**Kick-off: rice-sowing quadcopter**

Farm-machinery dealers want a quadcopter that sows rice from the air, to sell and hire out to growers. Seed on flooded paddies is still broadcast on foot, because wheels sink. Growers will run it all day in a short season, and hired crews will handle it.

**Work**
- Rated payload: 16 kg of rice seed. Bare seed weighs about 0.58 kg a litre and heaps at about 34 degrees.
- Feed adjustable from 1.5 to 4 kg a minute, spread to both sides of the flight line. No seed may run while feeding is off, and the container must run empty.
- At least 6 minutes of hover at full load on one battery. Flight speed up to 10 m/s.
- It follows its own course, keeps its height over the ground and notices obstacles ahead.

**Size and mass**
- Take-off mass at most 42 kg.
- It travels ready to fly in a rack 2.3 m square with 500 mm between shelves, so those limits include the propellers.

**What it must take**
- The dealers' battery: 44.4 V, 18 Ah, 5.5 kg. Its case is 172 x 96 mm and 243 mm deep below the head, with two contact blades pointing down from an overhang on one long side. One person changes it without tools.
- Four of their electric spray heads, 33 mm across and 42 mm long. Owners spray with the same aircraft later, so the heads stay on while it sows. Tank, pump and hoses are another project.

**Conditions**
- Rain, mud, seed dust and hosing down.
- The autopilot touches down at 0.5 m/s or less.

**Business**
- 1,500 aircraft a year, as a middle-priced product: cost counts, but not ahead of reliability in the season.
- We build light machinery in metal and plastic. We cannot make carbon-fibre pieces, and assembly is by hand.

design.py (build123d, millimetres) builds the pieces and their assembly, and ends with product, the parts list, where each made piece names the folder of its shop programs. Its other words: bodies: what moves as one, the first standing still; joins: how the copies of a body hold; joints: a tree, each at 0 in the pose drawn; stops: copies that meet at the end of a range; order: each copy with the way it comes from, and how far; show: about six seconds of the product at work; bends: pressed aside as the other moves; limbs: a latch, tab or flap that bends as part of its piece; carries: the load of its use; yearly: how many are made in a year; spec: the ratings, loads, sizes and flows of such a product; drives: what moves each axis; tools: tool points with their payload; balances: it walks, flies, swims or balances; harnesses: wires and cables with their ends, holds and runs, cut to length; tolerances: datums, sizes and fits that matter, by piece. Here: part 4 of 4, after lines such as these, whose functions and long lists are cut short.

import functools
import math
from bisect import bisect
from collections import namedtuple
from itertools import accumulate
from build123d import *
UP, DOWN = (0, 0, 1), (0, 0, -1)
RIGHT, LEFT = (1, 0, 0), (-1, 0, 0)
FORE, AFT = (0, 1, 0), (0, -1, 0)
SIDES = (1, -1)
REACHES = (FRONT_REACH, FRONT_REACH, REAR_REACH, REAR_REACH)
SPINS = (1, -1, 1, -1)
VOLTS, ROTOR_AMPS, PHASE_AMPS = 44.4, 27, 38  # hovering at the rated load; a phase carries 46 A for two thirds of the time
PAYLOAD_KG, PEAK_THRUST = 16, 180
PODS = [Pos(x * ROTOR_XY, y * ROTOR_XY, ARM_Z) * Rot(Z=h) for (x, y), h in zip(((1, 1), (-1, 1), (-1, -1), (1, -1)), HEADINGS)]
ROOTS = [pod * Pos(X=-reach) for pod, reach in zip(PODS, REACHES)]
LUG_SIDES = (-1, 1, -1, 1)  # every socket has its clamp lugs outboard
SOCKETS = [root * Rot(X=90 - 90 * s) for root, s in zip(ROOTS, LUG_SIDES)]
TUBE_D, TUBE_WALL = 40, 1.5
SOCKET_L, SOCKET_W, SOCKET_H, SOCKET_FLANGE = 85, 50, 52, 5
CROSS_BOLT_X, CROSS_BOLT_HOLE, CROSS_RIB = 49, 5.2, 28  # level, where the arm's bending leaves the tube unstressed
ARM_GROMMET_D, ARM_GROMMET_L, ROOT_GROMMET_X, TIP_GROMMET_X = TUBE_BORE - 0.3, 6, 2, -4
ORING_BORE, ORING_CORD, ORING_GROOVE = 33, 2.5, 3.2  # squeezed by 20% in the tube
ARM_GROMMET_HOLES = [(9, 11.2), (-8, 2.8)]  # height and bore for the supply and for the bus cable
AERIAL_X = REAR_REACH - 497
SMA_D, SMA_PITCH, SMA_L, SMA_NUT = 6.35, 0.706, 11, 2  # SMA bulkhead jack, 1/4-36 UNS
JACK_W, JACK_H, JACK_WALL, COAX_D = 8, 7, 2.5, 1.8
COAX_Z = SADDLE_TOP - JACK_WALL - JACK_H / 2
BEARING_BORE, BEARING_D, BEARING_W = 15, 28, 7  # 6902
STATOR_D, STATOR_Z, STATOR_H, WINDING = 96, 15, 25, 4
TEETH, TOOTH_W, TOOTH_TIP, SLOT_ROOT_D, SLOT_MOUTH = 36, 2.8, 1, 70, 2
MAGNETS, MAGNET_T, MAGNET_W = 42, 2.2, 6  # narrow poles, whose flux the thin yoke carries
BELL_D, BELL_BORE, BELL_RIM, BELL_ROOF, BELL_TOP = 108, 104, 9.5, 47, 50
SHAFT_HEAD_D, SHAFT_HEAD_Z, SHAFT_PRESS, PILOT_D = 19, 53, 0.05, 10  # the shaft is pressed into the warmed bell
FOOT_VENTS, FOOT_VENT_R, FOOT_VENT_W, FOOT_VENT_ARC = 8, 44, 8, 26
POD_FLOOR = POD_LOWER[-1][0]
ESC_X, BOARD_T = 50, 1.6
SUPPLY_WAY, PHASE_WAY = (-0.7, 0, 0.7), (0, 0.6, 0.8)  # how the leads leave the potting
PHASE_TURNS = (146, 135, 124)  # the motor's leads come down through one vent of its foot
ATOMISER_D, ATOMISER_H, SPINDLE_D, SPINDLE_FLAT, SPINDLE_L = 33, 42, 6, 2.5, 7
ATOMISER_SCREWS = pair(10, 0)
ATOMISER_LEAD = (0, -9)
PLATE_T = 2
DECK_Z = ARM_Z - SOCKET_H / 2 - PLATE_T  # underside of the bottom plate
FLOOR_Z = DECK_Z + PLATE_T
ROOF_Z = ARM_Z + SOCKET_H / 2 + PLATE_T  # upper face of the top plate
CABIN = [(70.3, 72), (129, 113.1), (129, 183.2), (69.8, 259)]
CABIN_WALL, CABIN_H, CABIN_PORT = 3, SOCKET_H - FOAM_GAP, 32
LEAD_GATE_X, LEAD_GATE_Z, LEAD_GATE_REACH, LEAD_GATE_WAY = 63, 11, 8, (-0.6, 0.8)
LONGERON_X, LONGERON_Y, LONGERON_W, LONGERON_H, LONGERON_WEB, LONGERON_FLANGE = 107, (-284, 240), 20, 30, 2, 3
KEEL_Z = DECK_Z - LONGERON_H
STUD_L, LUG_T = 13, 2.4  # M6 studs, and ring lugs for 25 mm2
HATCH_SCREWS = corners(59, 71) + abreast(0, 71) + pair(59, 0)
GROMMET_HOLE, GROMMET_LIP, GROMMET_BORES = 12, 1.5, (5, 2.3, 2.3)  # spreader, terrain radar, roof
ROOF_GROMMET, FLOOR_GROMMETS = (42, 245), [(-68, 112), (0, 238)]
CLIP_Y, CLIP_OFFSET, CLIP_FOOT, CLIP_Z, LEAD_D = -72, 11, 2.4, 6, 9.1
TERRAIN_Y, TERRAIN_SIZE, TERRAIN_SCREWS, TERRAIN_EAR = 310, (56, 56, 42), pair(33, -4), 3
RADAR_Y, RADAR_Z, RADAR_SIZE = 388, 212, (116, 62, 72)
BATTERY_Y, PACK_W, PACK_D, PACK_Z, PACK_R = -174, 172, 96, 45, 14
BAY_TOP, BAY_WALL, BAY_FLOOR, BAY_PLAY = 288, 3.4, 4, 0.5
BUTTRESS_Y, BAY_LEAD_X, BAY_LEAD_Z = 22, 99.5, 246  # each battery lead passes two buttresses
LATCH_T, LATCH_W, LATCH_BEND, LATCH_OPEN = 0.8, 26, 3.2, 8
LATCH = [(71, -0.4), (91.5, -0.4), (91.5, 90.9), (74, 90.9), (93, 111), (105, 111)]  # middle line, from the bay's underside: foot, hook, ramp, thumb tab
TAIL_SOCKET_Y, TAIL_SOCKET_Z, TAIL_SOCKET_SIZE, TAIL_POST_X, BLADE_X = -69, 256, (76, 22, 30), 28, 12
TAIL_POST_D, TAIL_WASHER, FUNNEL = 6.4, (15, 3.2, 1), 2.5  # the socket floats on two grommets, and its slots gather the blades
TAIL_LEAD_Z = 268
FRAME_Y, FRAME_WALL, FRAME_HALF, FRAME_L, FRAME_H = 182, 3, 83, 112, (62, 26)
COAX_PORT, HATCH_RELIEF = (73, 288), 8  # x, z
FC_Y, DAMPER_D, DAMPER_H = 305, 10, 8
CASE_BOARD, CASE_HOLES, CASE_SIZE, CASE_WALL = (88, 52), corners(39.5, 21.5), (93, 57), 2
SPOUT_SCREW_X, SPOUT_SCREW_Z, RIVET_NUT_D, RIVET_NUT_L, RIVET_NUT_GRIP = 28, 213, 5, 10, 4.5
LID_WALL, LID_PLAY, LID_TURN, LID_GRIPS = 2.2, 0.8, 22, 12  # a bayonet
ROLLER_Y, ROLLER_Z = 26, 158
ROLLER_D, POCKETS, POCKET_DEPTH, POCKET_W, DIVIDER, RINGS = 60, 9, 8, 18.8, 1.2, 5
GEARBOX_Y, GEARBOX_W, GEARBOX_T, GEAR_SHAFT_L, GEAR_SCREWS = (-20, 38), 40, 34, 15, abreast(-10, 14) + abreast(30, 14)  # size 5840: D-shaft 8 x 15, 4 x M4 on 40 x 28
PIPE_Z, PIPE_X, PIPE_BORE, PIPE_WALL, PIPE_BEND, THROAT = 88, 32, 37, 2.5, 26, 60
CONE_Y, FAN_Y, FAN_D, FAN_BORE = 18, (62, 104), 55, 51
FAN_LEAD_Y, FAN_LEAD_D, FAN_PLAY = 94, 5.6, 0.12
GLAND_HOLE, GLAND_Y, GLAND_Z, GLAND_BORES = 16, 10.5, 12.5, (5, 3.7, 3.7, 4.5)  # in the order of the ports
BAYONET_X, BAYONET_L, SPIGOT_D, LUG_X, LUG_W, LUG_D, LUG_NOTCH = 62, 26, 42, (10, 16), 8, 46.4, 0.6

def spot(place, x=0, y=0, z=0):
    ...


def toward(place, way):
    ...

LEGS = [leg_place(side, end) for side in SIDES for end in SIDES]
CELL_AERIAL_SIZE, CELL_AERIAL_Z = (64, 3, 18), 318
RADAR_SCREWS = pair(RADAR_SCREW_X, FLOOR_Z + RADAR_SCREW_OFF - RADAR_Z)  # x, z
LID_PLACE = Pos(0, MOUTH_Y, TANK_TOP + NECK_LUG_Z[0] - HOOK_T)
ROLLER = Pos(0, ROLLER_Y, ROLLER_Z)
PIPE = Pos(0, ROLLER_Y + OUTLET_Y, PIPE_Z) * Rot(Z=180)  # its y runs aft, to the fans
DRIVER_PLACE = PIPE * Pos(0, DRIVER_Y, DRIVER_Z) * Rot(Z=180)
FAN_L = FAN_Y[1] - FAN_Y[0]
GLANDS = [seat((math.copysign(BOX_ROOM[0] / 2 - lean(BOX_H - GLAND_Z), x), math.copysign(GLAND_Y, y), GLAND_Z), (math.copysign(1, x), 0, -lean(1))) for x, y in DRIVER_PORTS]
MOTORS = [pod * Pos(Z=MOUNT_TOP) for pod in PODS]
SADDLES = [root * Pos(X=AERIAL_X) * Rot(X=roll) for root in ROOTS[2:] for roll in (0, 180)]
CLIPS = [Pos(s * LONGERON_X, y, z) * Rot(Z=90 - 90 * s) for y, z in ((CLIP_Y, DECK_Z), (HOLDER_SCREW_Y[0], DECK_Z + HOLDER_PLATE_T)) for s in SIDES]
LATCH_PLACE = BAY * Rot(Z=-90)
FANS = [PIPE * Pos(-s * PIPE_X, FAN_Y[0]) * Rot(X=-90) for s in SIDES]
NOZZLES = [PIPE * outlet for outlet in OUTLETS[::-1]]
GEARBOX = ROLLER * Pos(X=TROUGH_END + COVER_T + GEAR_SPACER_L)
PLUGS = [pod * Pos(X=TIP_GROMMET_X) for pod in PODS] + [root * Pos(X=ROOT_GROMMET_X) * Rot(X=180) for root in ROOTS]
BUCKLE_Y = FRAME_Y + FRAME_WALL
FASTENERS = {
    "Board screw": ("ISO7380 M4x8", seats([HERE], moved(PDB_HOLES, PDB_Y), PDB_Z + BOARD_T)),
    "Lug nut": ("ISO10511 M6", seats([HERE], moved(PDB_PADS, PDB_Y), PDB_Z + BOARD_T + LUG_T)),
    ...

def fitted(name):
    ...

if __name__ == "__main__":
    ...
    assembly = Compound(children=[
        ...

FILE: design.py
        *fitted("Disc screw"),  # Disc screw
        *fitted("Floor nut"),  # Floor nut
        *fitted("Belly nut"),  # Belly nut
        *fitted("Roof nut"),  # Roof nut
        *fitted("Gearmotor screw"),  # Gearmotor screw
        *fitted("Coupling screw"),  # Coupling screw
        *fitted("Holder screw"),  # Holder screw
        *fitted("Upper spreader screw"),  # Upper spreader screw
        *fitted("Lower spreader screw"),  # Lower spreader screw
        *fitted("End screw"),  # End screw
        *fitted("Pipe screw"),  # Pipe screw
        *fitted("Ear insert"),  # Ear insert
        *fitted("Post insert"),  # Post insert
        *fitted("End insert"),  # End insert
        *fitted("Case insert"),  # Case insert
    ])


# ======================================================================== the product
def every(name, count=None):
    return [f"{name}-{k + 1}" for k in range(count or len(FASTENERS[name][1]))]


def share(name, unit, each):
    """The copies that belong to one of several like units."""
    return [f"{name}-{unit * each + k + 1}" for k in range(each)]


def put(what, way=None, travel=30, **more):
    step = {"put": [what] if isinstance(what, str) else what, **more}
    return {**step, "from": list(way), "travel": travel} if way else step


def group(name, steps, way, travel):
    return [{"group": name, "steps": steps}, put("@" + name, way, travel)]


def tapped(spots, z0, z1):
    return [{"male": False, "d": 3, "pitch": 0.5, "from": [x, y, z0], "to": [x, y, z1]} for x, y in spots]


def sma_thread(male, z0, z1):
    return [{"male": male, "d": SMA_D, "pitch": SMA_PITCH, "from": [0, 0, z0], "to": [0, 0, z1]}]


def bought(what, grams, finish="black plastic", **more):
    return {"bought": what, "grams": grams, "finish": finish, **more}


RED, BLACK, WHITE, ANODISED = "#c8102e plastic", "#1c1c1e plastic", "#f6f6f2 plastic", "#202022 anodised aluminium"
MADE = {
    ("aluminium 6061-T6", ANODISED): ["Bottom plate", "Top plate", "Hatch", "Longeron", "Cross beam", "Arm socket", "Front arm", "Rear arm", "Motor mount",
                                      "Propeller plate", "Leg bracket", "Skid", "Spreader holder", "Nose pillar", "Gearmotor plate", "Driver lid"],
    ("aluminium 6061-T6", "#c8102e anodised aluminium"): ["Motor bell", "Stator carrier"],
    ("aluminium 6063-T6", ANODISED): ["Stopper"],
    ("aluminium A380", "aluminium"): ["Heat sink"],
    ("aluminium 5052-H32", ANODISED): ["Radar bracket"],
    ("stainless steel 303", "stainless steel"): ["Motor shaft", "Drive sleeve", "Roller shaft", "Roller coupling"],
    ("stainless spring steel 301", "stainless steel"): ["Battery latch"],
    ("PPS-GF40", "#55585c plastic"): ["Propeller CCW", "Propeller CW"],
    ("PA6-GF30", BLACK): ["Cabin wall", "Aerial saddle", "Leg", "Battery bay", "Antenna frame", "Container holder", "Spreader body", "Roller cover"],
    ("PC-ABS", RED): ["Pod top", "Pod bottom", "Nose cover"],
    ("PC-ABS", BLACK): ["Belly cover", "Case tray", "Case lid", "Driver box", "T-pipe top", "T-pipe bottom"],
    ("acetal (POM)", BLACK): ["Atomiser disc", "Cover buckle"],
    ("acetal (POM)", WHITE): ["Roller ring", "Roller disc"],
    ("HDPE", WHITE): ["Container"],
    ("PP", WHITE): ["Lid"],
    ("PP", BLACK): ["Diffuser half"],
    ("rubber EPDM", "black rubber"): ["Pod bumper", "Skid sleeve", "Wiper"],
    ("silicone", "grey rubber"): ["Thermal pad"],
    ("foam", "black rubber"): ["Hatch gasket", "Arm seal", "Lid seal", "Diffuser seal", "Driver gasket"],  # closed-cell EPDM
    ("FR4", "green plastic"): ["Power board", "Speed controller", "Flight board", "Spreader board"],
}
MOTOR = f"frameless outrunner motor 96 x 25, {TEETH}N{MAGNETS}P, 100 r/min per volt, 50 V 3750 W"
ATOMISER = "sealed atomiser motor 33 x 42 with driver, 48 V 6 W"
GEARMOTOR = "worm gear motor 5840, 75:1 with Hall sensor, 24 V 40 W, 80 r/min"
FAN = "brushless motor with ducted fan 50 mm and driver, 48 V 60 W"
PACK = "lithium-polymer battery 12S 44.4 V 18 Ah 800 Wh with protection, fuse, thermistor and switch"
PIECES = {
    **{name: {"folder": name.lower().replace(" ", "_").replace("-", "_"), "material": material, "finish": finish} for (material, finish), names in MADE.items() for name in names},
    **{name: {"bought": standard + " with locking patch" * (name.endswith("screw") and standard.startswith("ISO")),
              "finish": "brass" if standard.startswith("INSERT") else "stainless steel"} for name, (standard, _) in FASTENERS.items()},
    "Standoff": {"bought": "STANDOFF M4x10"},
    "Bearing outer ring": {"bought": "BEARING 6902"},
    "Bearing inner ring": {"bought": "BEARING 6902"},
    "Hatch standoff": {"bought": "STANDOFF M3x4"},
    "Roller clip": {"bought": "DIN6799 7", "finish": "stainless steel"},
    "Shaft washer": bought("wide washer DIN 9021, 6.4 x 18", 3, "stainless steel"),
    "Wave washer": bought("wave spring washer 15.4 x 19 x 0.3, 2 free", 0.25, "steel", flexible=True),
    "Power stud": bought("tinned brass solder-in stud M6", 6, "brass", material="brass", threads=[{"male": True, "d": 6, "pitch": 1, "from": [0, 0, BOARD_T], "to": [0, 0, STUD_L]}]),
    "Tail washer": bought("wide washer 3.2 x 15 x 1", 1.3, "stainless steel"),
    "Gearmotor spacer": bought("aluminium spacer 8 x 4.5 x 22", 2, "aluminium"),
    "Potting": bought("soft polyurethane potting resin", 20, "black rubber", material="TPU"),  # drawn without the rooms of the small parts and leads in it
    "Rivet nut": bought("flush rivet nut M3 x 10", 0.9, "stainless steel", threads=tapped([(0, 0)], -RIVET_NUT_GRIP, -RIVET_NUT_L)),  # drawn without rim and bulge
    **{f"{name} grommet": bought(f"slit rubber grommet {GLAND_HOLE} x {bore}", 1.5, "black rubber", material="silicone") for name, bore in zip(("Supply", "Fan", "Fan", "Gearmotor"), GLAND_BORES)},
    "Socket grommet": bought(f"rubber grommet {GROMMET_HOLE} x {TAIL_POST_D}", 1, "black rubber", material="silicone"),
    **{f"{name} grommet": bought(f"slit rubber grommet {GROMMET_HOLE} x {bore}", 1, "black rubber", material="silicone") for name, bore in zip(("Spreader", "Radar", "Roof"), GROMMET_BORES)},
    **{f"{hand} lead seal": bought("polyurethane sealant", 2, "black rubber", material="TPU") for hand in ("Right", "Left")},
    "Roof seal": bought("self-adhesive closed-cell foam tape 5 x 3", 2, "black rubber", material="foam"),
    "Peg grommet": bought("rubber grommet 9 x 5", 0.5, "black rubber", material="silicone"),
    "Arm grommet": bought("slit rubber sealing insert 37, two holes", 7, "black rubber", material="silicone"),
    "Arm O-ring": {"bought": f"ORING {ORING_BORE}x{ORING_CORD}"},
    "Lead clip": bought("nylon P-clip 9", 1, material="PA6"),
    "Damper": bought("rubber bobbin mount 10 x 8, M3", 2, "black rubber",
                     threads=[{"male": True, "d": 3, "pitch": 0.5, "from": [0, 0, 0], "to": [0, 0, -5]}, *tapped([(0, 0)], DAMPER_H, 2)]),
    "Roller bush": bought("polymer plain bush 8 x 10 x 5", 0.4, "grey plastic", material="PTFE"),
    "Stator": bought(MOTOR, 690, "copper"),
    "Magnet ring": bought(MOTOR, 210, "steel"),
    "Atomiser": bought(ATOMISER, 85, threads=tapped(ATOMISER_SCREWS, 0, -8)),
    "Atomiser spindle": bought(ATOMISER, 5, "stainless steel", threads=tapped([(0, 0)], -SPINDLE_L, 0)),
    "Gearmotor": bought(GEARMOTOR, 345, threads=[{"male": False, "d": 4, "pitch": 0.7, "from": [0, y, z], "to": [7, y, z]} for y, z in GEAR_SCREWS]),
    "Gearmotor output": bought(GEARMOTOR, 15, "steel"),
    "Fan": bought(FAN, 62),
    "Impeller": bought(FAN, 14),
    "Battery": bought(PACK, 5050, BLACK),
    "Battery head": bought(PACK, 450, "#8d9196 plastic"),
    "Battery socket": bought("floating two-pole blade socket 60 V 150 A, 300 A peak, with leads", 70),
    "Aerial jack": bought("angled SMA bulkhead jack with lead", 6, "brass", threads=sma_thread(True, SMA_L, 0)),
    "Jack nut": bought("SMA panel nut", 0.5, "brass", threads=sma_thread(False, 0, SMA_NUT)),
    "RTK aerial": bought("active helical RTK aerial, SMA", 25, threads=sma_thread(False, SMA_NUT + 0.5, SMA_L)),
    "Radio aerial": bought("stub radio aerial, SMA", 12, threads=sma_thread(False, SMA_NUT + 0.5, SMA_L)),
    "Cellular aerial": bought("self-adhesive cellular aerial with lead", 5),
    "Front radar": bought("obstacle radar 24 GHz, 12 V 4 W, CAN", 260, BLACK,
                          threads=[{"male": False, "d": 3, "pitch": 0.5, "from": [x, 0, z], "to": [x, 8, z]} for x, z in RADAR_SCREWS]),
    "Terrain radar": bought("terrain radar 24 GHz, 12 V 2 W, CAN", 95, BLACK),
}
PIECES["Battery latch"]["flexible"] = True

ARMS = every("Front arm", 2) + every("Rear arm", 2)
PROPELLERS = ["Propeller CCW-1", "Propeller CW-1", "Propeller CCW-2", "Propeller CW-2"]
HANDS = ("right", "left")
BODIES = {"frame": ["Bottom plate-1"], "battery": ["Battery-1", "Battery head-1"], "lid": ["Lid-1", "Lid seal-1"],
          "roller": ["Gearmotor output-1", "Roller coupling-1", "Coupling screw-1", "Roller shaft-1", "Roller disc-1", "Roller clip-1", *every("Roller ring", RINGS)]}
JOINS = [*([name, "Bottom plate-1", "press"] for name in every("Standoff", 4) + every("Floor nut") + every("Belly nut")),
         *([name, "Top plate-1", "press"] for name in every("Hatch standoff", len(HATCH_SCREWS)) + every("Roof nut")),
         # Inserts are knurled, melted in, and drawn at the size of their holes
         *([name, "Spreader body-1", "press"] for name in every("Ear insert") + every("Post insert") + every("End insert")),
         *([name, "T-pipe top-1", "press"] for name in every("Case insert")),
         *([name, "Container-1", "crimp"] for name in every("Rivet nut", 4)),
         *([name, f"Skid-{k + 1}", "glue"] for k in range(2) for name in share("Skid sleeve", k, 2)),
         *([name, f"Rear arm-{k + 1}", "clamp"] for k in range(2) for name in share("Aerial saddle", k, 2)),
         *(["Nose cover-1", name, "snap"] for name in every("Cover buckle", 2)),
         *(["Nose cover-1", name, "press"] for name in every("Peg grommet", 2)),
         *([name, "T-pipe top-1", "glue"] for name in every("Fan", 2) + every("Diffuser seal", 2)),  # a bead of silicone; self-adhesive
         *([f"{hand} lead seal-1", "Cabin wall-1", "glue"] for hand in ("Right", "Left")),
         ["Cabin wall-1", "Bottom plate-1", "glue"],  # only bedded in sealant; its screws hold it
         ["Roof seal-1", "Top plate-1", "glue"], ["Driver gasket-1", "Driver box-1", "glue"],  # self-adhesive
         ["Lid seal-1", "Lid-1", "press"],
         *([name, "Power board-1", "solder"] for name in every("Power stud", 2)), ["Wiper-1", "Stopper-1", "glue"], ["Latch stop-1", "Battery bay-1", "press"],
         ["Roller bush-1", "Roller cover-1", "press"], ["Cellular aerial-1", "Antenna frame-1", "glue"]]
JOINTS, DRIVES = [], []


def driven(name, at, axis, by, rated, peak, rpm):
    JOINTS.append({"name": name, "type": "hinge", "on": "frame", "moves": name, "at": at, "axis": list(axis)})
    DRIVES.append({"joint": name, "by": by, "rated": rated, "peak": peak, "speed": 6 * rpm})


def bayonet(name, at, axis, turn, guided, holder, notch=0):
    # Lugs and a foam seal hold it shut; it is pushed out of its notch to be turned, and lifts off only once it is turned
    JOINTS.append({"name": name, "type": "turn-slide", "on": "frame", "moves": name, "at": at, "axis": list(axis), "range": {"turn": [0, turn], "slide": [-notch, guided]},
                   "after": {f"{name}.turn": turn, **({f"{name}.slide": -notch} if notch else {})}, "lifts_off": True, "holds_by": holder})


for k, n in enumerate((1, 2, 3, 4)):
    BODIES[f"rotor {n}"] = [*(f"{name}-{n}" for name in ("Motor bell", "Magnet ring", "Motor shaft", "Wave washer", "Shaft washer", "Shaft screw", "Propeller plate")),
                            PROPELLERS[k], *share("Bearing inner ring", k, 2), *share("Propeller screw", k, 4), *share("Drive sleeve", k, 4)]
    BODIES[f"atomiser {n}"] = [f"Atomiser spindle-{n}", f"Atomiser disc-{n}", f"Disc screw-{n}"]
    JOINS += [[f"Arm socket-{n}", ARMS[k], "clamp"], [f"Motor mount-{n}", ARMS[k], "clamp"], [f"Pod bumper-{n}", f"Pod bottom-{n}", "glue"],
              [f"Arm O-ring-{n}", ARMS[k], "press"], [f"Arm O-ring-{n + 4}", ARMS[k], "press"],
              [f"Arm O-ring-{n}", f"Arm grommet-{n}", "press"], [f"Arm O-ring-{n + 4}", f"Arm grommet-{n + 4}", "press"], [f"Arm seal-{n}", "Cabin wall-1", "glue"],
              [f"Stator-{n}", f"Stator carrier-{n}", "glue"], [f"Magnet ring-{n}", f"Motor bell-{n}", "glue"], [f"Motor shaft-{n}", f"Motor bell-{n}", "press"],
              *([ring, f"Stator carrier-{n}", "press"] for ring in share("Bearing outer ring", k, 2)), [f"Potting-{n}", f"Heat sink-{n}", "glue"],
              *([sleeve, PROPELLERS[k], "glue"] for sleeve in share("Drive sleeve", k, 4)),
              *([pin, f"Arm socket-{n}", "press"] for pin in share("Socket dowel", k, 2) + share("Socket dowel", k + 4, 2)),
              *([ring, f"Motor shaft-{n}", "glue"] for ring in share("Bearing inner ring", k, 2))]  # retaining compound
    driven(f"rotor {n}", spot(MOTORS[k], z=STATOR_Z), (0, 0, SPINS[k]), [f"Stator-{n}", f"Magnet ring-{n}"], 5.25, 9.5, 3100)
    driven(f"atomiser {n}", spot(PODS[k], z=POD_FLOOR - ATOMISER_H), UP, [f"Atomiser-{n}", f"Atomiser spindle-{n}"], 0.004, 0.02, 10000)
driven("roller", spot(ROLLER), RIGHT, ["Gearmotor-1", "Gearmotor output-1"], 2, 3, 80)
for k, hand in enumerate(HANDS):
    BODIES[f"{hand} fan"], BODIES[f"{hand} diffuser"] = [f"Impeller-{k + 1}"], share("Diffuser half", k, 2)
    JOINS.append([*share("Diffuser half", k, 2), "weld"])  # on a hot plate, in nests
    driven(f"{hand} fan", spot(FANS[k], z=FAN_L / 2), FORE, [f"Fan-{k + 1}", f"Impeller-{k + 1}"], 0.02, 0.03, 20000)
    bayonet(f"{hand} diffuser", spot(NOZZLES[k], LUG_X[0]), (SIDES[k], 0, 0), 90, 20, [f"Diffuser seal-{k + 1}", f"Diffuser half-{2 * k + 1}"], LUG_NOTCH)
bayonet("lid", spot(LID_PLACE), UP, LID_TURN, 5, "hand")
JOINTS.append({"name": "battery", "type": "slide", "on": "frame", "moves": "battery", "at": [0, BATTERY_Y, BAY_TOP], "axis": list(UP), "range": [0, 300],
               "comes_out": True, "holds_by": "hand", "after": {"latch": LATCH_OPEN}})  # one hand opens the latch, the other lifts the pack
LIMBS = [{"name": "latch", "of": "Battery latch-1", "box": [[70, -LATCH_W, 6], [110, LATCH_W, 115]], "at": spot(LATCH_PLACE, LATCH[1][0], 0, 6),
          "axis": list(RIGHT), "range": [0, LATCH_OPEN]}]


def gear_steps(k):
    out = toward(LEGS[2 * k], UP)
    steps = [put(f"Skid-{k + 1}"), put(share("Skid sleeve", k, 2), along=f"Skid-{k + 1}"), put(share("Leg", k, 2), out),
             put(share("Skid bolt", k, 4), out), put(share("Skid nut", k, 4), [-v for v in out])]
    return [*group(f"{HANDS[k]} gear", steps, out, 20), put(share("Leg screw", k, 4), out)]


def arm_steps(k):
    """Each arm is wired, soldered and potted on the bench. Its slit plugs close round the harness before they go in."""
    n, out = k + 1, toward(PODS[k], RIGHT)
    plugs = [*group(f"root plug {n}", [put(f"Arm grommet-{n + 4}"), put(f"Arm O-ring-{n + 4}", out, 10)], toward(PODS[k], LEFT), 30),
             *group(f"tip plug {n}", [put(f"Arm grommet-{n}"), put(f"Arm O-ring-{n}", out, 10)], out, 50)]
    mount = [put(f"Motor mount-{n}", out, 70), put(f"Locating screw-{n}", toward(PODS[k], AFT)), put(share("Mount screw", k, 2), toward(PODS[k], FORE))]
    controller = [put(f"Heat sink-{n}", out), put(share("Sink screw", k, 2), out, 70), put(f"Thermal pad-{n}", UP), put(f"Speed controller-{n}", UP),
                  put(share("Controller screw", k, 4), UP), put(f"Potting-{n}", in_place="poured")]
    return [*group(f"arm {n}", [put(ARMS[k]), *plugs, *mount, *controller], out, 100), put(f"Cross bolt-{n}", toward(SOCKETS[k], FORE), 70)]


def motor_steps(k):
    n, rings = k + 1, list(zip(share("Bearing outer ring", k, 2), share("Bearing inner ring", k, 2)))
    bell = [put(f"Motor bell-{n}"), put(f"Magnet ring-{n}", DOWN, 40), put(f"Motor shaft-{n}", UP, 55)]
    return group(f"motor {n}", [put(f"Stator carrier-{n}"), put(list(rings[0]), DOWN), put(list(rings[1]), UP),
                                put(f"Stator-{n}", UP), put(f"Wave washer-{n}", UP),
                                *group(f"bell {n}", bell, UP, 45), put(f"Shaft washer-{n}", DOWN), put(f"Shaft screw-{n}", DOWN)], UP, 30)


def pod_steps(k):
    n = k + 1
    return group(f"pod {n}", [put(f"Pod bottom-{n}"), put([f"Atomiser-{n}", f"Atomiser spindle-{n}"], DOWN), put(share("Atomiser screw", k, 2), UP, 80)], DOWN, 70)


SPREADER_STEPS = [
    put("Spreader body-1"), put(every("Ear insert"), UP), put(every("Post insert"), DOWN), put(share("End insert", 0, 2), RIGHT), put(share("End insert", 1, 2), LEFT),
    *group("roller drive", [put(["Gearmotor-1", "Gearmotor output-1"]), put("Roller coupling-1", LEFT), put("Coupling screw-1", UP), put(every("Gearmotor spacer", 4), LEFT),
                            put("Gearmotor plate-1", LEFT), put(every("Gearmotor screw"), LEFT, 40)], RIGHT, 30),
    put(share("End screw", 0, 2), RIGHT, 45),
    *group("metering roller", [put("Roller shaft-1"), *(put(name, RIGHT, 130) for name in ["Roller disc-1", *every("Roller ring", RINGS)[::-1]]),
                               put("Roller clip-1", DOWN, 15)], LEFT, 140),
    *group("stopper", [put("Stopper-1"), put("Wiper-1", FORE)], LEFT, 130),
    *group("roller cover", [put("Roller cover-1"), put("Roller bush-1", RIGHT)], LEFT, 30), put(share("End screw", 1, 2), LEFT),
    *group("T-pipe", [put("T-pipe top-1"), put(every("Case insert"), UP), *(put([f"Fan-{n}", f"Impeller-{n}"], DOWN, 40) for n in (1, 2)),
                      put("T-pipe bottom-1", DOWN, 40), put(every("Pipe screw"), DOWN)], DOWN, 40), put(every("Lower spreader screw"), DOWN, 50),
    put("Driver box-1", UP), put("Spreader board-1", UP), put(every("Driver board screw"), UP),
    put(["Fan grommet-1", "Gearmotor grommet-1"], RIGHT), put(["Fan grommet-2", "Supply grommet-1"], LEFT),
    put("Driver gasket-1", UP), put("Driver lid-1", UP), put(every("Driver lid screw"), UP)]
CONTAINER_STEPS = [put("Container-1"), put(share("Rivet nut", 0, 2), FORE), put(share("Rivet nut", 1, 2), AFT)]
ROOF_STEPS = [put("Top plate-1"), put(every("Roof nut") + every("Hatch standoff", len(HATCH_SCREWS)), DOWN), put("Roof seal-1", DOWN),
              put(["Roof grommet-1", *every("Peg grommet", 2)], UP), put(every("Damper", 4), UP)]
ORDER = [
    put("Bottom plate-1"), put(every("Standoff", 4) + every("Floor nut"), DOWN), put(["Spreader grommet-1", "Radar grommet-1", *every("Belly nut")], UP),
    put("Cabin wall-1", UP, 60), put(every("Cabin screw"), DOWN),
    *(put(f"{name}-{k + 1}", toward(root, RIGHT)) for k, root in enumerate(ROOTS) for name in ("Arm seal", "Arm socket")),
    put(share("Socket dowel", 0, 8), DOWN), put(every("Nose pillar", 2), UP), put(every("Floor screw"), DOWN),
    put(every("Longeron", 2), DOWN), put(every("Keel screw"), DOWN, 45), put(every("Deck screw"), UP, 60),
    put("Terrain radar-1", DOWN), put(every("Terrain radar screw"), DOWN, 50),
    *group("power board", [put("Power board-1"), put(every("Power stud", 2), DOWN)], UP, 60), put(every("Board screw"), UP, 60),
    put("Belly cover-1", DOWN, 50), put(every("Belly screw"), DOWN, 60),
    put("Battery bay-1", UP), put(every("Bay screw"), UP), put("Battery latch-1", AFT, 50), put(every("Latch bolt"), DOWN), put(every("Latch nut"), UP, 70), put("Latch stop-1", RIGHT, 80),
    *group("battery socket", [put("Battery socket-1"), put(every("Socket grommet", 2), DOWN)], UP, 22), put(every("Tail washer", 2), UP, 45), put(every("Tail screw"), UP, 45),
    put(every("Spreader holder", 2), UP, 10), put(every("Lead clip", 4), UP), put(every("Holder screw"), UP), put(every("Clip screw"), UP),
    put(["Right lead seal-1", "Left lead seal-1"], in_place="poured"),  # gunned in once the battery leads lie in their gates
    put(every("Lug nut"), UP, 60), *(step for k in range(4) for step in arm_steps(k)), put(every("Socket bolt"), UP), put(every("Socket nut"), DOWN, 70),
    put(every("Leg bracket", 4), DOWN), put(every("Bracket screw"), DOWN), *gear_steps(0), *gear_steps(1),
    *(step for k in range(4) for step in motor_steps(k)), put(every("Motor screw"), DOWN, 70),
    *(step for k in range(4) for step in pod_steps(k)), put(every("Post screw"), DOWN, 110), put(every("Atomiser disc", 4), DOWN), put(every("Disc screw"), DOWN),
    put(every("Pod bumper", 4), UP), put(every("Pod top", 4), UP, 100), put(every("Pod screw"), DOWN, 40),
    *group("roof", ROOF_STEPS, UP, 30), put(share("Socket dowel", 1, 8), UP), put(every("Roof screw"), UP),
    *(step for n, (way, back) in enumerate(2 * ((UP, DOWN), (DOWN, UP)), 1)
      for step in group(f"saddle {n}", [put(f"Aerial saddle-{n}"), put(f"Aerial jack-{n}", back), put(f"Jack nut-{n}", way)], way, 30)),
    put(every("Saddle bolt"), UP), put(every("Saddle nut"), DOWN),
    put(every("RTK aerial", 2), UP), put(every("Radio aerial", 2), DOWN),
    *group("radar", [put("Front radar-1"), put("Radar bracket-1", AFT), put(every("Radar screw"), AFT)], FORE, 40), put(every("Radar bracket screw"), UP),
    *group("antenna frame", [put("Antenna frame-1"), put(every("Container holder", 2), AFT), put([*every("Cover buckle", 2), "Cellular aerial-1"], FORE),
                             put(every("Buckle bolt"), FORE), put(every("Buckle nut"), AFT)], UP, 30), put(every("Frame screw"), UP, 70),
    put("Case tray-1", UP), put("Flight board-1", UP), put("Case lid-1", UP), put(every("Case screw"), UP),
    put("Cross beam-1", DOWN), put(every("Beam screw"), DOWN), *group("spreader", SPREADER_STEPS, DOWN, 170), put(every("Upper spreader screw"), UP),
    put("Hatch gasket-1", path=[[0, 0, 3], [0, -170, 0]]), put("Hatch-1", path=[[0, 0, 2], [0, -170, 0]]), put(every("Hatch screw"), UP),
    *group("container", CONTAINER_STEPS, UP, 180), put(every("Spout screw"), AFT), put(every("Container screw"), FORE),
    {"group": "lid", "steps": [put("Lid-1"), put("Lid seal-1", DOWN)]}, put("@lid", UP, turn={"at": spot(LID_PLACE), "axis": list(UP), "angle": LID_TURN}),
    *(step for n, s in zip((1, 2), SIDES) for step in (
        put(f"Diffuser seal-{n}", (s, 0, 0)),
        {"group": f"diffuser {n}", "steps": [put(f"Diffuser half-{2 * n}"), put(f"Diffuser half-{2 * n - 1}", UP)]},
        put(f"@diffuser {n}", (s, 0, 0), turn={"at": spot(NOZZLES[n - 1]), "axis": [s, 0, 0], "angle": 90}))),
    put("Nose cover-1", UP, 170),
    *(step for k, name in enumerate(PROPELLERS) for step in group(f"propeller {k + 1}", [put(name), put(share("Drive sleeve", k, 4), DOWN)], UP, 30)),
    put(every("Propeller plate", 4), UP), put(every("Propeller screw"), UP),
    put(["Battery-1", "Battery head-1"], UP, 320)]


# Rails
#   44.4 V, 112 A in hover, 300 A for seconds, to which the flight controller must hold the four rotors together: battery (its switch and protection cut every drive), socket, AWG4 leads, lugs bolted to the power board
#   44.4 V, 27 A an arm, 82 A for seconds: XT90 on the power board, AWG10, potted speed controller, three bullets of 38 A, rotor motor; no brake, no encoder
#   On each speed controller: 12 V, 1 A for its gate drivers and logic alone; 44.4 V, fused 0.5 A, for the atomiser and its own driver
#   12 V, 2.5 A on the power board, fused: flight board (3.3 V and 4 V, five aerial leads) behind 1.5 A; each radar behind a fuse of its own, 0.5 A
#   44.4 V, fused 5 A: spreader harness, spreader board, two fans with their own drivers; from it 24 V for the gearmotor, 3.3 V for its Hall sensor
#   Boards are coated; the cabin and the spreader's driver box are sealed, and the flight board lies under the nose cover.
#   CAN joins all boards and both radars in a star, with 300 ohms at its five far ends. Screens are grounded at the power board only,
#   so that no motor current returns by them. The stop comes by radio, or from the battery's switch.
def port(board, ref, **more):
    return {"board": board, "ref": ref, **more}


def lead(unit, at, out, **more):
    return {"on": unit, "by": "lead", "at": list(at), "out": list(out), **more}


def link(name, after, a, b, length, way, cores=(), cover=None, **more):
    """A harness of one run; way holds its points, holds and further lengths. Cores are (net, size and colour, amps) in the order of their pins."""
    via = ["a", length, *way, "b"]
    return {"name": name, "after": after, "ends": {"a": a, "b": b}, "runs": [{"via": via, "cover": cover} if cover else via],
            "wires": [[net, f"a.{pin}", f"b.{pin}", size, amps] for pin, (net, size, amps) in enumerate(cores, 1)], **more}

def floor_hold(k, along):
    return {"by": ("Spreader grommet-1", "Radar grommet-1")[k], "at": [*FLOOR_GROMMETS[k], DECK_Z + PLATE_T / 2], "along": list(along)}


POWER, FLIGHT, SPREADER = "Power board-1", "Flight board-1", "Spreader board-1"
HUNG = "Upper spreader screw-1"
CAN = [("CANH", "AWG26 white", 0.05), ("CANL", "AWG26 blue", 0.05)]


def coax(a, b, d=COAX_D):
    return {"kind": "coax", "d": d, "from": a, "to": b, "amps": 0.05}


def screened_pair(first_pin):
    return [{"kind": "2x0.14 screened twisted pair", "d": ARM_GROMMET_HOLES[1][1], "from": "a", "to": "b",
             "cores": [[net, str(pin), str(pin), size.split()[1], amps] for pin, (net, size, amps) in enumerate(CAN, first_pin)]}]


def inline(by, at, out, mate, **more):
    return {"by": by, "at": at, "out": out, "mates": mate, **more}


def bus(rail, amps):
    return [(rail, "AWG26 red", amps), *CAN, ("GND", "AWG26 black", amps)]


def battery_lead(k):
    s, net, colour = SIDES[k], ("VBAT", "GND")[k], ("red", "black")[k]
    y = BATTERY_Y + TAIL_SOCKET_Y
    holds = {name: {"by": f"Lead clip-{i + 1}", "at": spot(CLIPS[i], -CLIP_OFFSET, 0, CLIP_Z), "along": list(FORE)} for name, i in (("rear", k), ("front", k + 2))}
    for name, way in (("bay", -1), ("buttress", 1)):
        holds[name] = {"by": "Battery bay-1", "at": [s * BAY_LEAD_X, BATTERY_Y + way * BUTTRESS_Y, BAY_LEAD_Z], "along": list(FORE)}
    holds["gate"] = {"by": f"{HANDS[k].title()} lead seal-1", "at": [s * LEAD_GATE_X, CABIN[0][1] + CABIN_WALL, FLOOR_Z + LEAD_GATE_Z], "along": [s * LEAD_GATE_WAY[0], LEAD_GATE_WAY[1], 0]}
    via = ["socket", 105, [s * 80, y, TAIL_LEAD_Z], "bay", 2 * BUTTRESS_Y, "buttress", 85, "rear", 73, "front", 89, "gate", 48, "board"]
    return {"name": f"Battery {net}", "after": "Right lead seal-1", "holds": holds, "runs": [{"via": via, "cover": "braid"}],
            "ends": {"socket": lead("Battery socket-1", (s * TAIL_SOCKET_SIZE[0] / 2, y, TAIL_LEAD_Z), (s, 0, 0)),
                     "board": port(POWER, f"W{k + 1}", by="ring M6", out=[s * 0.8, -0.6, 0], row=list(UP), fitted_in_place=True)},
            "wires": [[net, "socket.1", "board.1", f"AWG4 {colour} silicone", 4 * ROTOR_AMPS + 4]]}


def arm_harnesses(k):
    """The supply passes under the cross bolt, the screened bus cable over it."""
    n, root, pod, esc = k + 1, ROOTS[k], PODS[k], f"Speed controller-{k + 1}"
    in_arm = REACHES[k] + 4
    plugged, soldered = {"keyed": f"label and reach of arm {n}", "after": f"Cross bolt-{n}"}, {"after": f"Controller screw-{4 * n}"}
    supply, signal = ({name: {"by": f"Arm grommet-{i + 1}", "at": spot(PLUGS[i], ARM_GROMMET_L / 2, 0, z), "along": toward(pod, RIGHT), "after": f"@{name} plug {n}"}
                       for name, i in (("root", k + 4), ("tip", k))} for z, _ in ARM_GROMMET_HOLES)
    yield {"name": f"Arm {n} supply", "after": ARMS[k], "holds": supply,
           "ends": {"power": port(POWER, f"J{n}", **plugged), **{end: port(esc, ref, out=toward(pod, SUPPLY_WAY), **soldered) for end, ref in (("plus", "W1"), ("minus", "W2"))}},
           "runs": [["power", 69 if k < 2 else 74, "root"], {"via": ["root", in_arm, spot(root, CROSS_BOLT_X, 0, -10), spot(pod, -200, 9, 0), "tip"], "cover": "braid"},
                    ["tip", 37, "plus"], ["tip", 37, "minus"]],
           "wires": [["VBAT", "power.2", "plus.1", "AWG10 red silicone", ROTOR_AMPS], ["GND", "power.1", "minus.1", "AWG10 black silicone", ROTOR_AMPS]]}
    way = ["root", in_arm, spot(root, CROSS_BOLT_X, 0, 8), spot(pod, -200, -9, 0), "tip", 80, spot(pod, 20, -10, 8), spot(pod, 22, -24, 20)]
    yield link(f"Arm {n} bus", ARMS[k], port(POWER, f"J{n + 4}", **plugged), port(esc, "W6", out=list(UP), **soldered), 105 if k < 2 else 120, way,
               holds=signal, cables=screened_pair(1))


def pod_leads(k):
    n, pod, esc = k + 1, PODS[k], f"Speed controller-{k + 1}"
    inward, outward, soldered = toward(pod, LEFT), toward(pod, RIGHT), f"Controller screw-{4 * n}"
    for i, (phase, colour, y, z, tail_l, motor_l) in enumerate((("A", "blue", 38, 11, 47, 46), ("B", "yellow", 45, 11, 66, 43), ("C", "orange", 41, 18, 80, 29))):
        motor, tail, cores = f"Motor {n} phase {phase}", f"Controller {n} phase {phase}", [(phase, f"AWG12 {colour} silicone", PHASE_AMPS)]
        winding, at = lead(f"Stator-{n}", spot(MOTORS[k] * Rot(Z=PHASE_TURNS[i]), FOOT_VENT_R, 0, STATOR_Z - WINDING), DOWN), spot(pod, 4, y, z)
        bullet = {"keyed": "colour", "amps": 70, "mm2": 4}  # 4 mm, gold-plated
        yield link(tail, soldered, port(esc, f"W{i + 3}", out=toward(pod, PHASE_WAY)), inline("bullet", at, outward, f"{motor}.b", **bullet), tail_l, [spot(pod, 34, y - 1, z + 3)], cores)
        yield link(motor, "Motor screw-1", winding, inline("bullet", at, inward, f"{tail}.b", **bullet), motor_l, [], cores)
    at, cores = spot(pod, -14, -41, 13), [("VSPRAY", "AWG26 red", 0.15), ("GND", "AWG26 black", 0.15), ("SPRAY", "AWG26 yellow", 0.01)]
    yield link(f"Controller {n} atomiser", soldered, port(esc, "W7", out=list(UP)), inline("M5 3", at, outward, f"Atomiser {n}.b"), 29, [], cores)
    yield link(f"Atomiser {n}", "Post screw-1", lead(f"Atomiser-{n}", spot(pod, *ATOMISER_LEAD, POD_FLOOR), UP), inline("M5 3", at, inward, f"Controller {n} atomiser.b"), 125,
               [spot(pod, -14, -12, -48), spot(pod, -36, -28, -20), spot(pod, -46, -36, 2)], cores)


def aerial_leads(k):
    """Tied along the inboard side of the arm, then over the top plate and through the antenna frame."""
    root, side, s = ROOTS[k + 2], -LUG_SIDES[k + 2], -SIDES[k]
    back, (x, z), ends = toward(root, LEFT), COAX_PORT, {}
    for i, kind in enumerate(("RTK", "radio")):
        ends[kind] = lead(f"Aerial jack-{2 * k + i + 1}", spot(SADDLES[2 * k + i], -JACK_W / 2, 0, COAX_Z), back)
        ends[f"{kind} plug"] = port(FLIGHT, f"J{3 + k + 2 * i}", exit=list(AFT), keyed="label")
    holds = {name: {"tie": f"Rear arm-{k + 1}", "at": spot(root, along, side * (TUBE_D / 2 + 2)), "along": back} for name, along in (("outer", AERIAL_X - 70), ("inner", SOCKET_L + 25))}
    holds["roof"] = {"by": "tape", "on": "Top plate-1", "at": [s * x, 104, ROOF_Z + 2], "along": list(FORE)}
    holds["frame"] = {"by": "glue", "on": "Antenna frame-1", "at": [s * x, FRAME_Y + FRAME_WALL / 2, z - 1.4], "along": list(FORE)}
    return {"name": f"Aerial leads {k + 1}", "after": "Flight board-1", "ends": ends, "holds": holds, "cables": [coax(kind, f"{kind} plug") for kind in ("RTK", "radio")],
            "runs": [*([kind, 80, spot(root, AERIAL_X - 40, side * 17, up * 17), "outer"] for kind, up in (("RTK", 1), ("radio", -1))),
                     ["outer", 110, "inner", 152, spot(root, 66, side * 31, 14), "roof", 83, "frame"], ["frame", 115, "RTK plug"], ["frame", 110, "radio plug"]]}


def gland_hold(i, grommet):
    return {"by": grommet, "at": spot(DRIVER_PLACE * GLANDS[i], z=CASE_WALL / 2), "along": toward(DRIVER_PLACE * GLANDS[i], DOWN)}


def fan_lead(k):
    s, hand = SIDES[k], HANDS[k]
    return link(f"Fan lead {hand}", f"Fan-{k + 1}", lead(f"Fan-{k + 1}", spot(PIPE, -s * (PIPE_X + FAN_D / 2), FAN_LEAD_Y), (s, 0, 0), pitch=1.6),
                port(SPREADER, f"J{3 - k}", after="Driver board screw-1"), 88, [spot(PIPE, -s * 90, 84, 24), "box", 28],
                [("VIN", "AWG22 red", 1.3), ("GND", "AWG22 black", 1.3), (f"{hand.upper()}_FAN", "AWG26 yellow", 0.01)], "sleeve",
                holds={"box": {**gland_hold(2 - k, f"Fan grommet-{k + 1}"), "after": f"Fan grommet-{k + 1}"}})


HARNESSES = [
    *(make(k) for make in (battery_lead, fan_lead, aerial_leads) for k in range(2)), *(harness for make in (arm_harnesses, pod_leads) for k in range(4) for harness in make(k)),
    link("Cellular lead", "Flight board-1", lead("Cellular aerial-1", (0, BUCKLE_Y + CELL_AERIAL_SIZE[1], CELL_AERIAL_Z + 4), FORE), port(FLIGHT, "J7", exit=list(AFT), keyed="label"),
         110, [(0, 236, 308), (0, 262, 301)], cables=[coax("a", "b", 1.13)]),
    link("Avionics", "Flight board-1", port(POWER, "J9", keyed="label"), port(FLIGHT, "J2"), 135, [(*ROOF_GROMMET, ROOF_Z), (24, 238, 296), (2, 242, 294)], bus("VFLIGHT>+12V", 0.8), "twisted"),
    link("Front radar lead", "Flight board-1", lead("Front radar-1", (0, RADAR_Y + 8, RADAR_Z + RADAR_SIZE[2] / 2), UP), port(FLIGHT, "J1"), 80, [(0, 384, 286)], bus("VRADAR", 0.35), "twisted"),
    link("Terrain radar lead", "Board screw-1", lead("Terrain radar-1", (0, TERRAIN_Y - TERRAIN_SIZE[1] / 2, 202), AFT), port(POWER, "J10", keyed="label"), 60,
         ["floor", 70, (-7, 227, 256)], bus("VRADAR", 0.2), "twisted", holds={"floor": floor_hold(1, UP)}),
    link("Spreader", "Driver board screw-1", port(POWER, "J11", keyed="label", after=HUNG), port(SPREADER, "J1"), 105,
         [(-40, 140, 267), "floor", 105, "front", 85, "rear", 110, (-102, -80, 168), "box", 21],
         [("VSPREAD>VIN", "AWG20 red", 3.8), ("GND", "AWG20 black", 3.8)], "sleeve", cables=screened_pair(3),
         holds={"floor": {**floor_hold(0, DOWN), "after": HUNG}, "box": {**gland_hold(0, "Supply grommet-1"), "after": "Supply grommet-1"},
                **{name: {"tie": "Longeron-2", "at": [LONGERON_W / 2 + 2.8 - LONGERON_X, y, KEEL_Z + 10], "along": list(AFT), "after": HUNG} for name, y in (("front", 28), ("rear", -52))}}),
    link("Gearmotor lead", "Driver board screw-1", lead("Gearmotor-1", spot(GEARBOX, 22, GEARBOX_Y[0], -14), AFT), port(SPREADER, "J4"), 100, ["box", 28],
         [("+24V", "AWG22 red", 1.7), ("ROLLER_LOW", "AWG22 black", 1.7), ("+3V3", "AWG26 orange", 0.01), ("HALL", "AWG26 yellow", 0.01), ("GND", "AWG26 brown", 0.01)], "sleeve",
         holds={"box": {**gland_hold(3, "Gearmotor grommet-1"), "after": "Gearmotor grommet-1"}})]
FLYING = [f"rotor {n}" for n in (1, 2, 3, 4)]

product = {
    "name": "Rice-sowing quadcopter",
    "yearly": 1500,
    "pieces": PIECES,
    "bodies": BODIES,
    "joins": JOINS,
    "joints": JOINTS,
    "limbs": LIMBS,
    "bends": [[f"Diffuser seal-{k + 1}", half] for k in range(2) for half in share("Diffuser half", k, 2)],  # the foam is squeezed, not bent
    "stops": [{"joint": "battery", "at": 0, "between": ["Battery head-1", "Battery bay-1"]}, {"joint": "lid.turn", "at": 0, "between": ["Lid-1", "Container-1"]}],
    "drives": DRIVES,
    "tools": [{"on": "Container-1", "at": [0, ROLLER_Y, 340], "payload_kg": PAYLOAD_KG}],  # the airframe's rating; this container takes 10 litres, 6 kg of bare rice seed
    "carries": [{"on": ["Container-1"], "newtons": round(9.81 * PAYLOAD_KG)}],
    "balances": True,
    "tolerances": {"Motor bell": {"features": [{"at": [BEARING_BORE / 2, 0, BELL_ROOF], "size": "H6", "ra": 0.8}]},
                   "Motor shaft": {"features": [{"at": [(BEARING_BORE + SHAFT_PRESS) / 2, 0, BELL_ROOF], "size": "js6", "ra": 0.8}]},
                   "together": [["Arm socket", "Bottom plate"], ["Arm socket", "Top plate"]]},  # in the fixture that aligns the four arms; they stay a numbered set
    "harnesses": HARNESSES,
    "order": ORDER,
    "show": [{"move": {"lid.turn": LID_TURN}, "seconds": 0.5}, {"move": {"lid.turn": 0}, "seconds": 0.5}, {"move": dict.fromkeys(FLYING, 360), "seconds": 1.5},
             {"move": {**dict.fromkeys(FLYING, 2520), "roller": 720, "right fan": 2880, "left fan": 2880}, "seconds": 3.5, "steady": True}],
    "spec": {"grams": 25000, "volts": VOLTS, "watts": 4800,  # grams estimated from pieces and wire, without seed; watts in hover at the budgeted 37.7 kg
             "loads": [{"on": "Stator carrier-4", "newtons": PEAK_THRUST, "way": list(UP), "at": spot(MOTORS[3], z=STATOR_Z)}]},
}
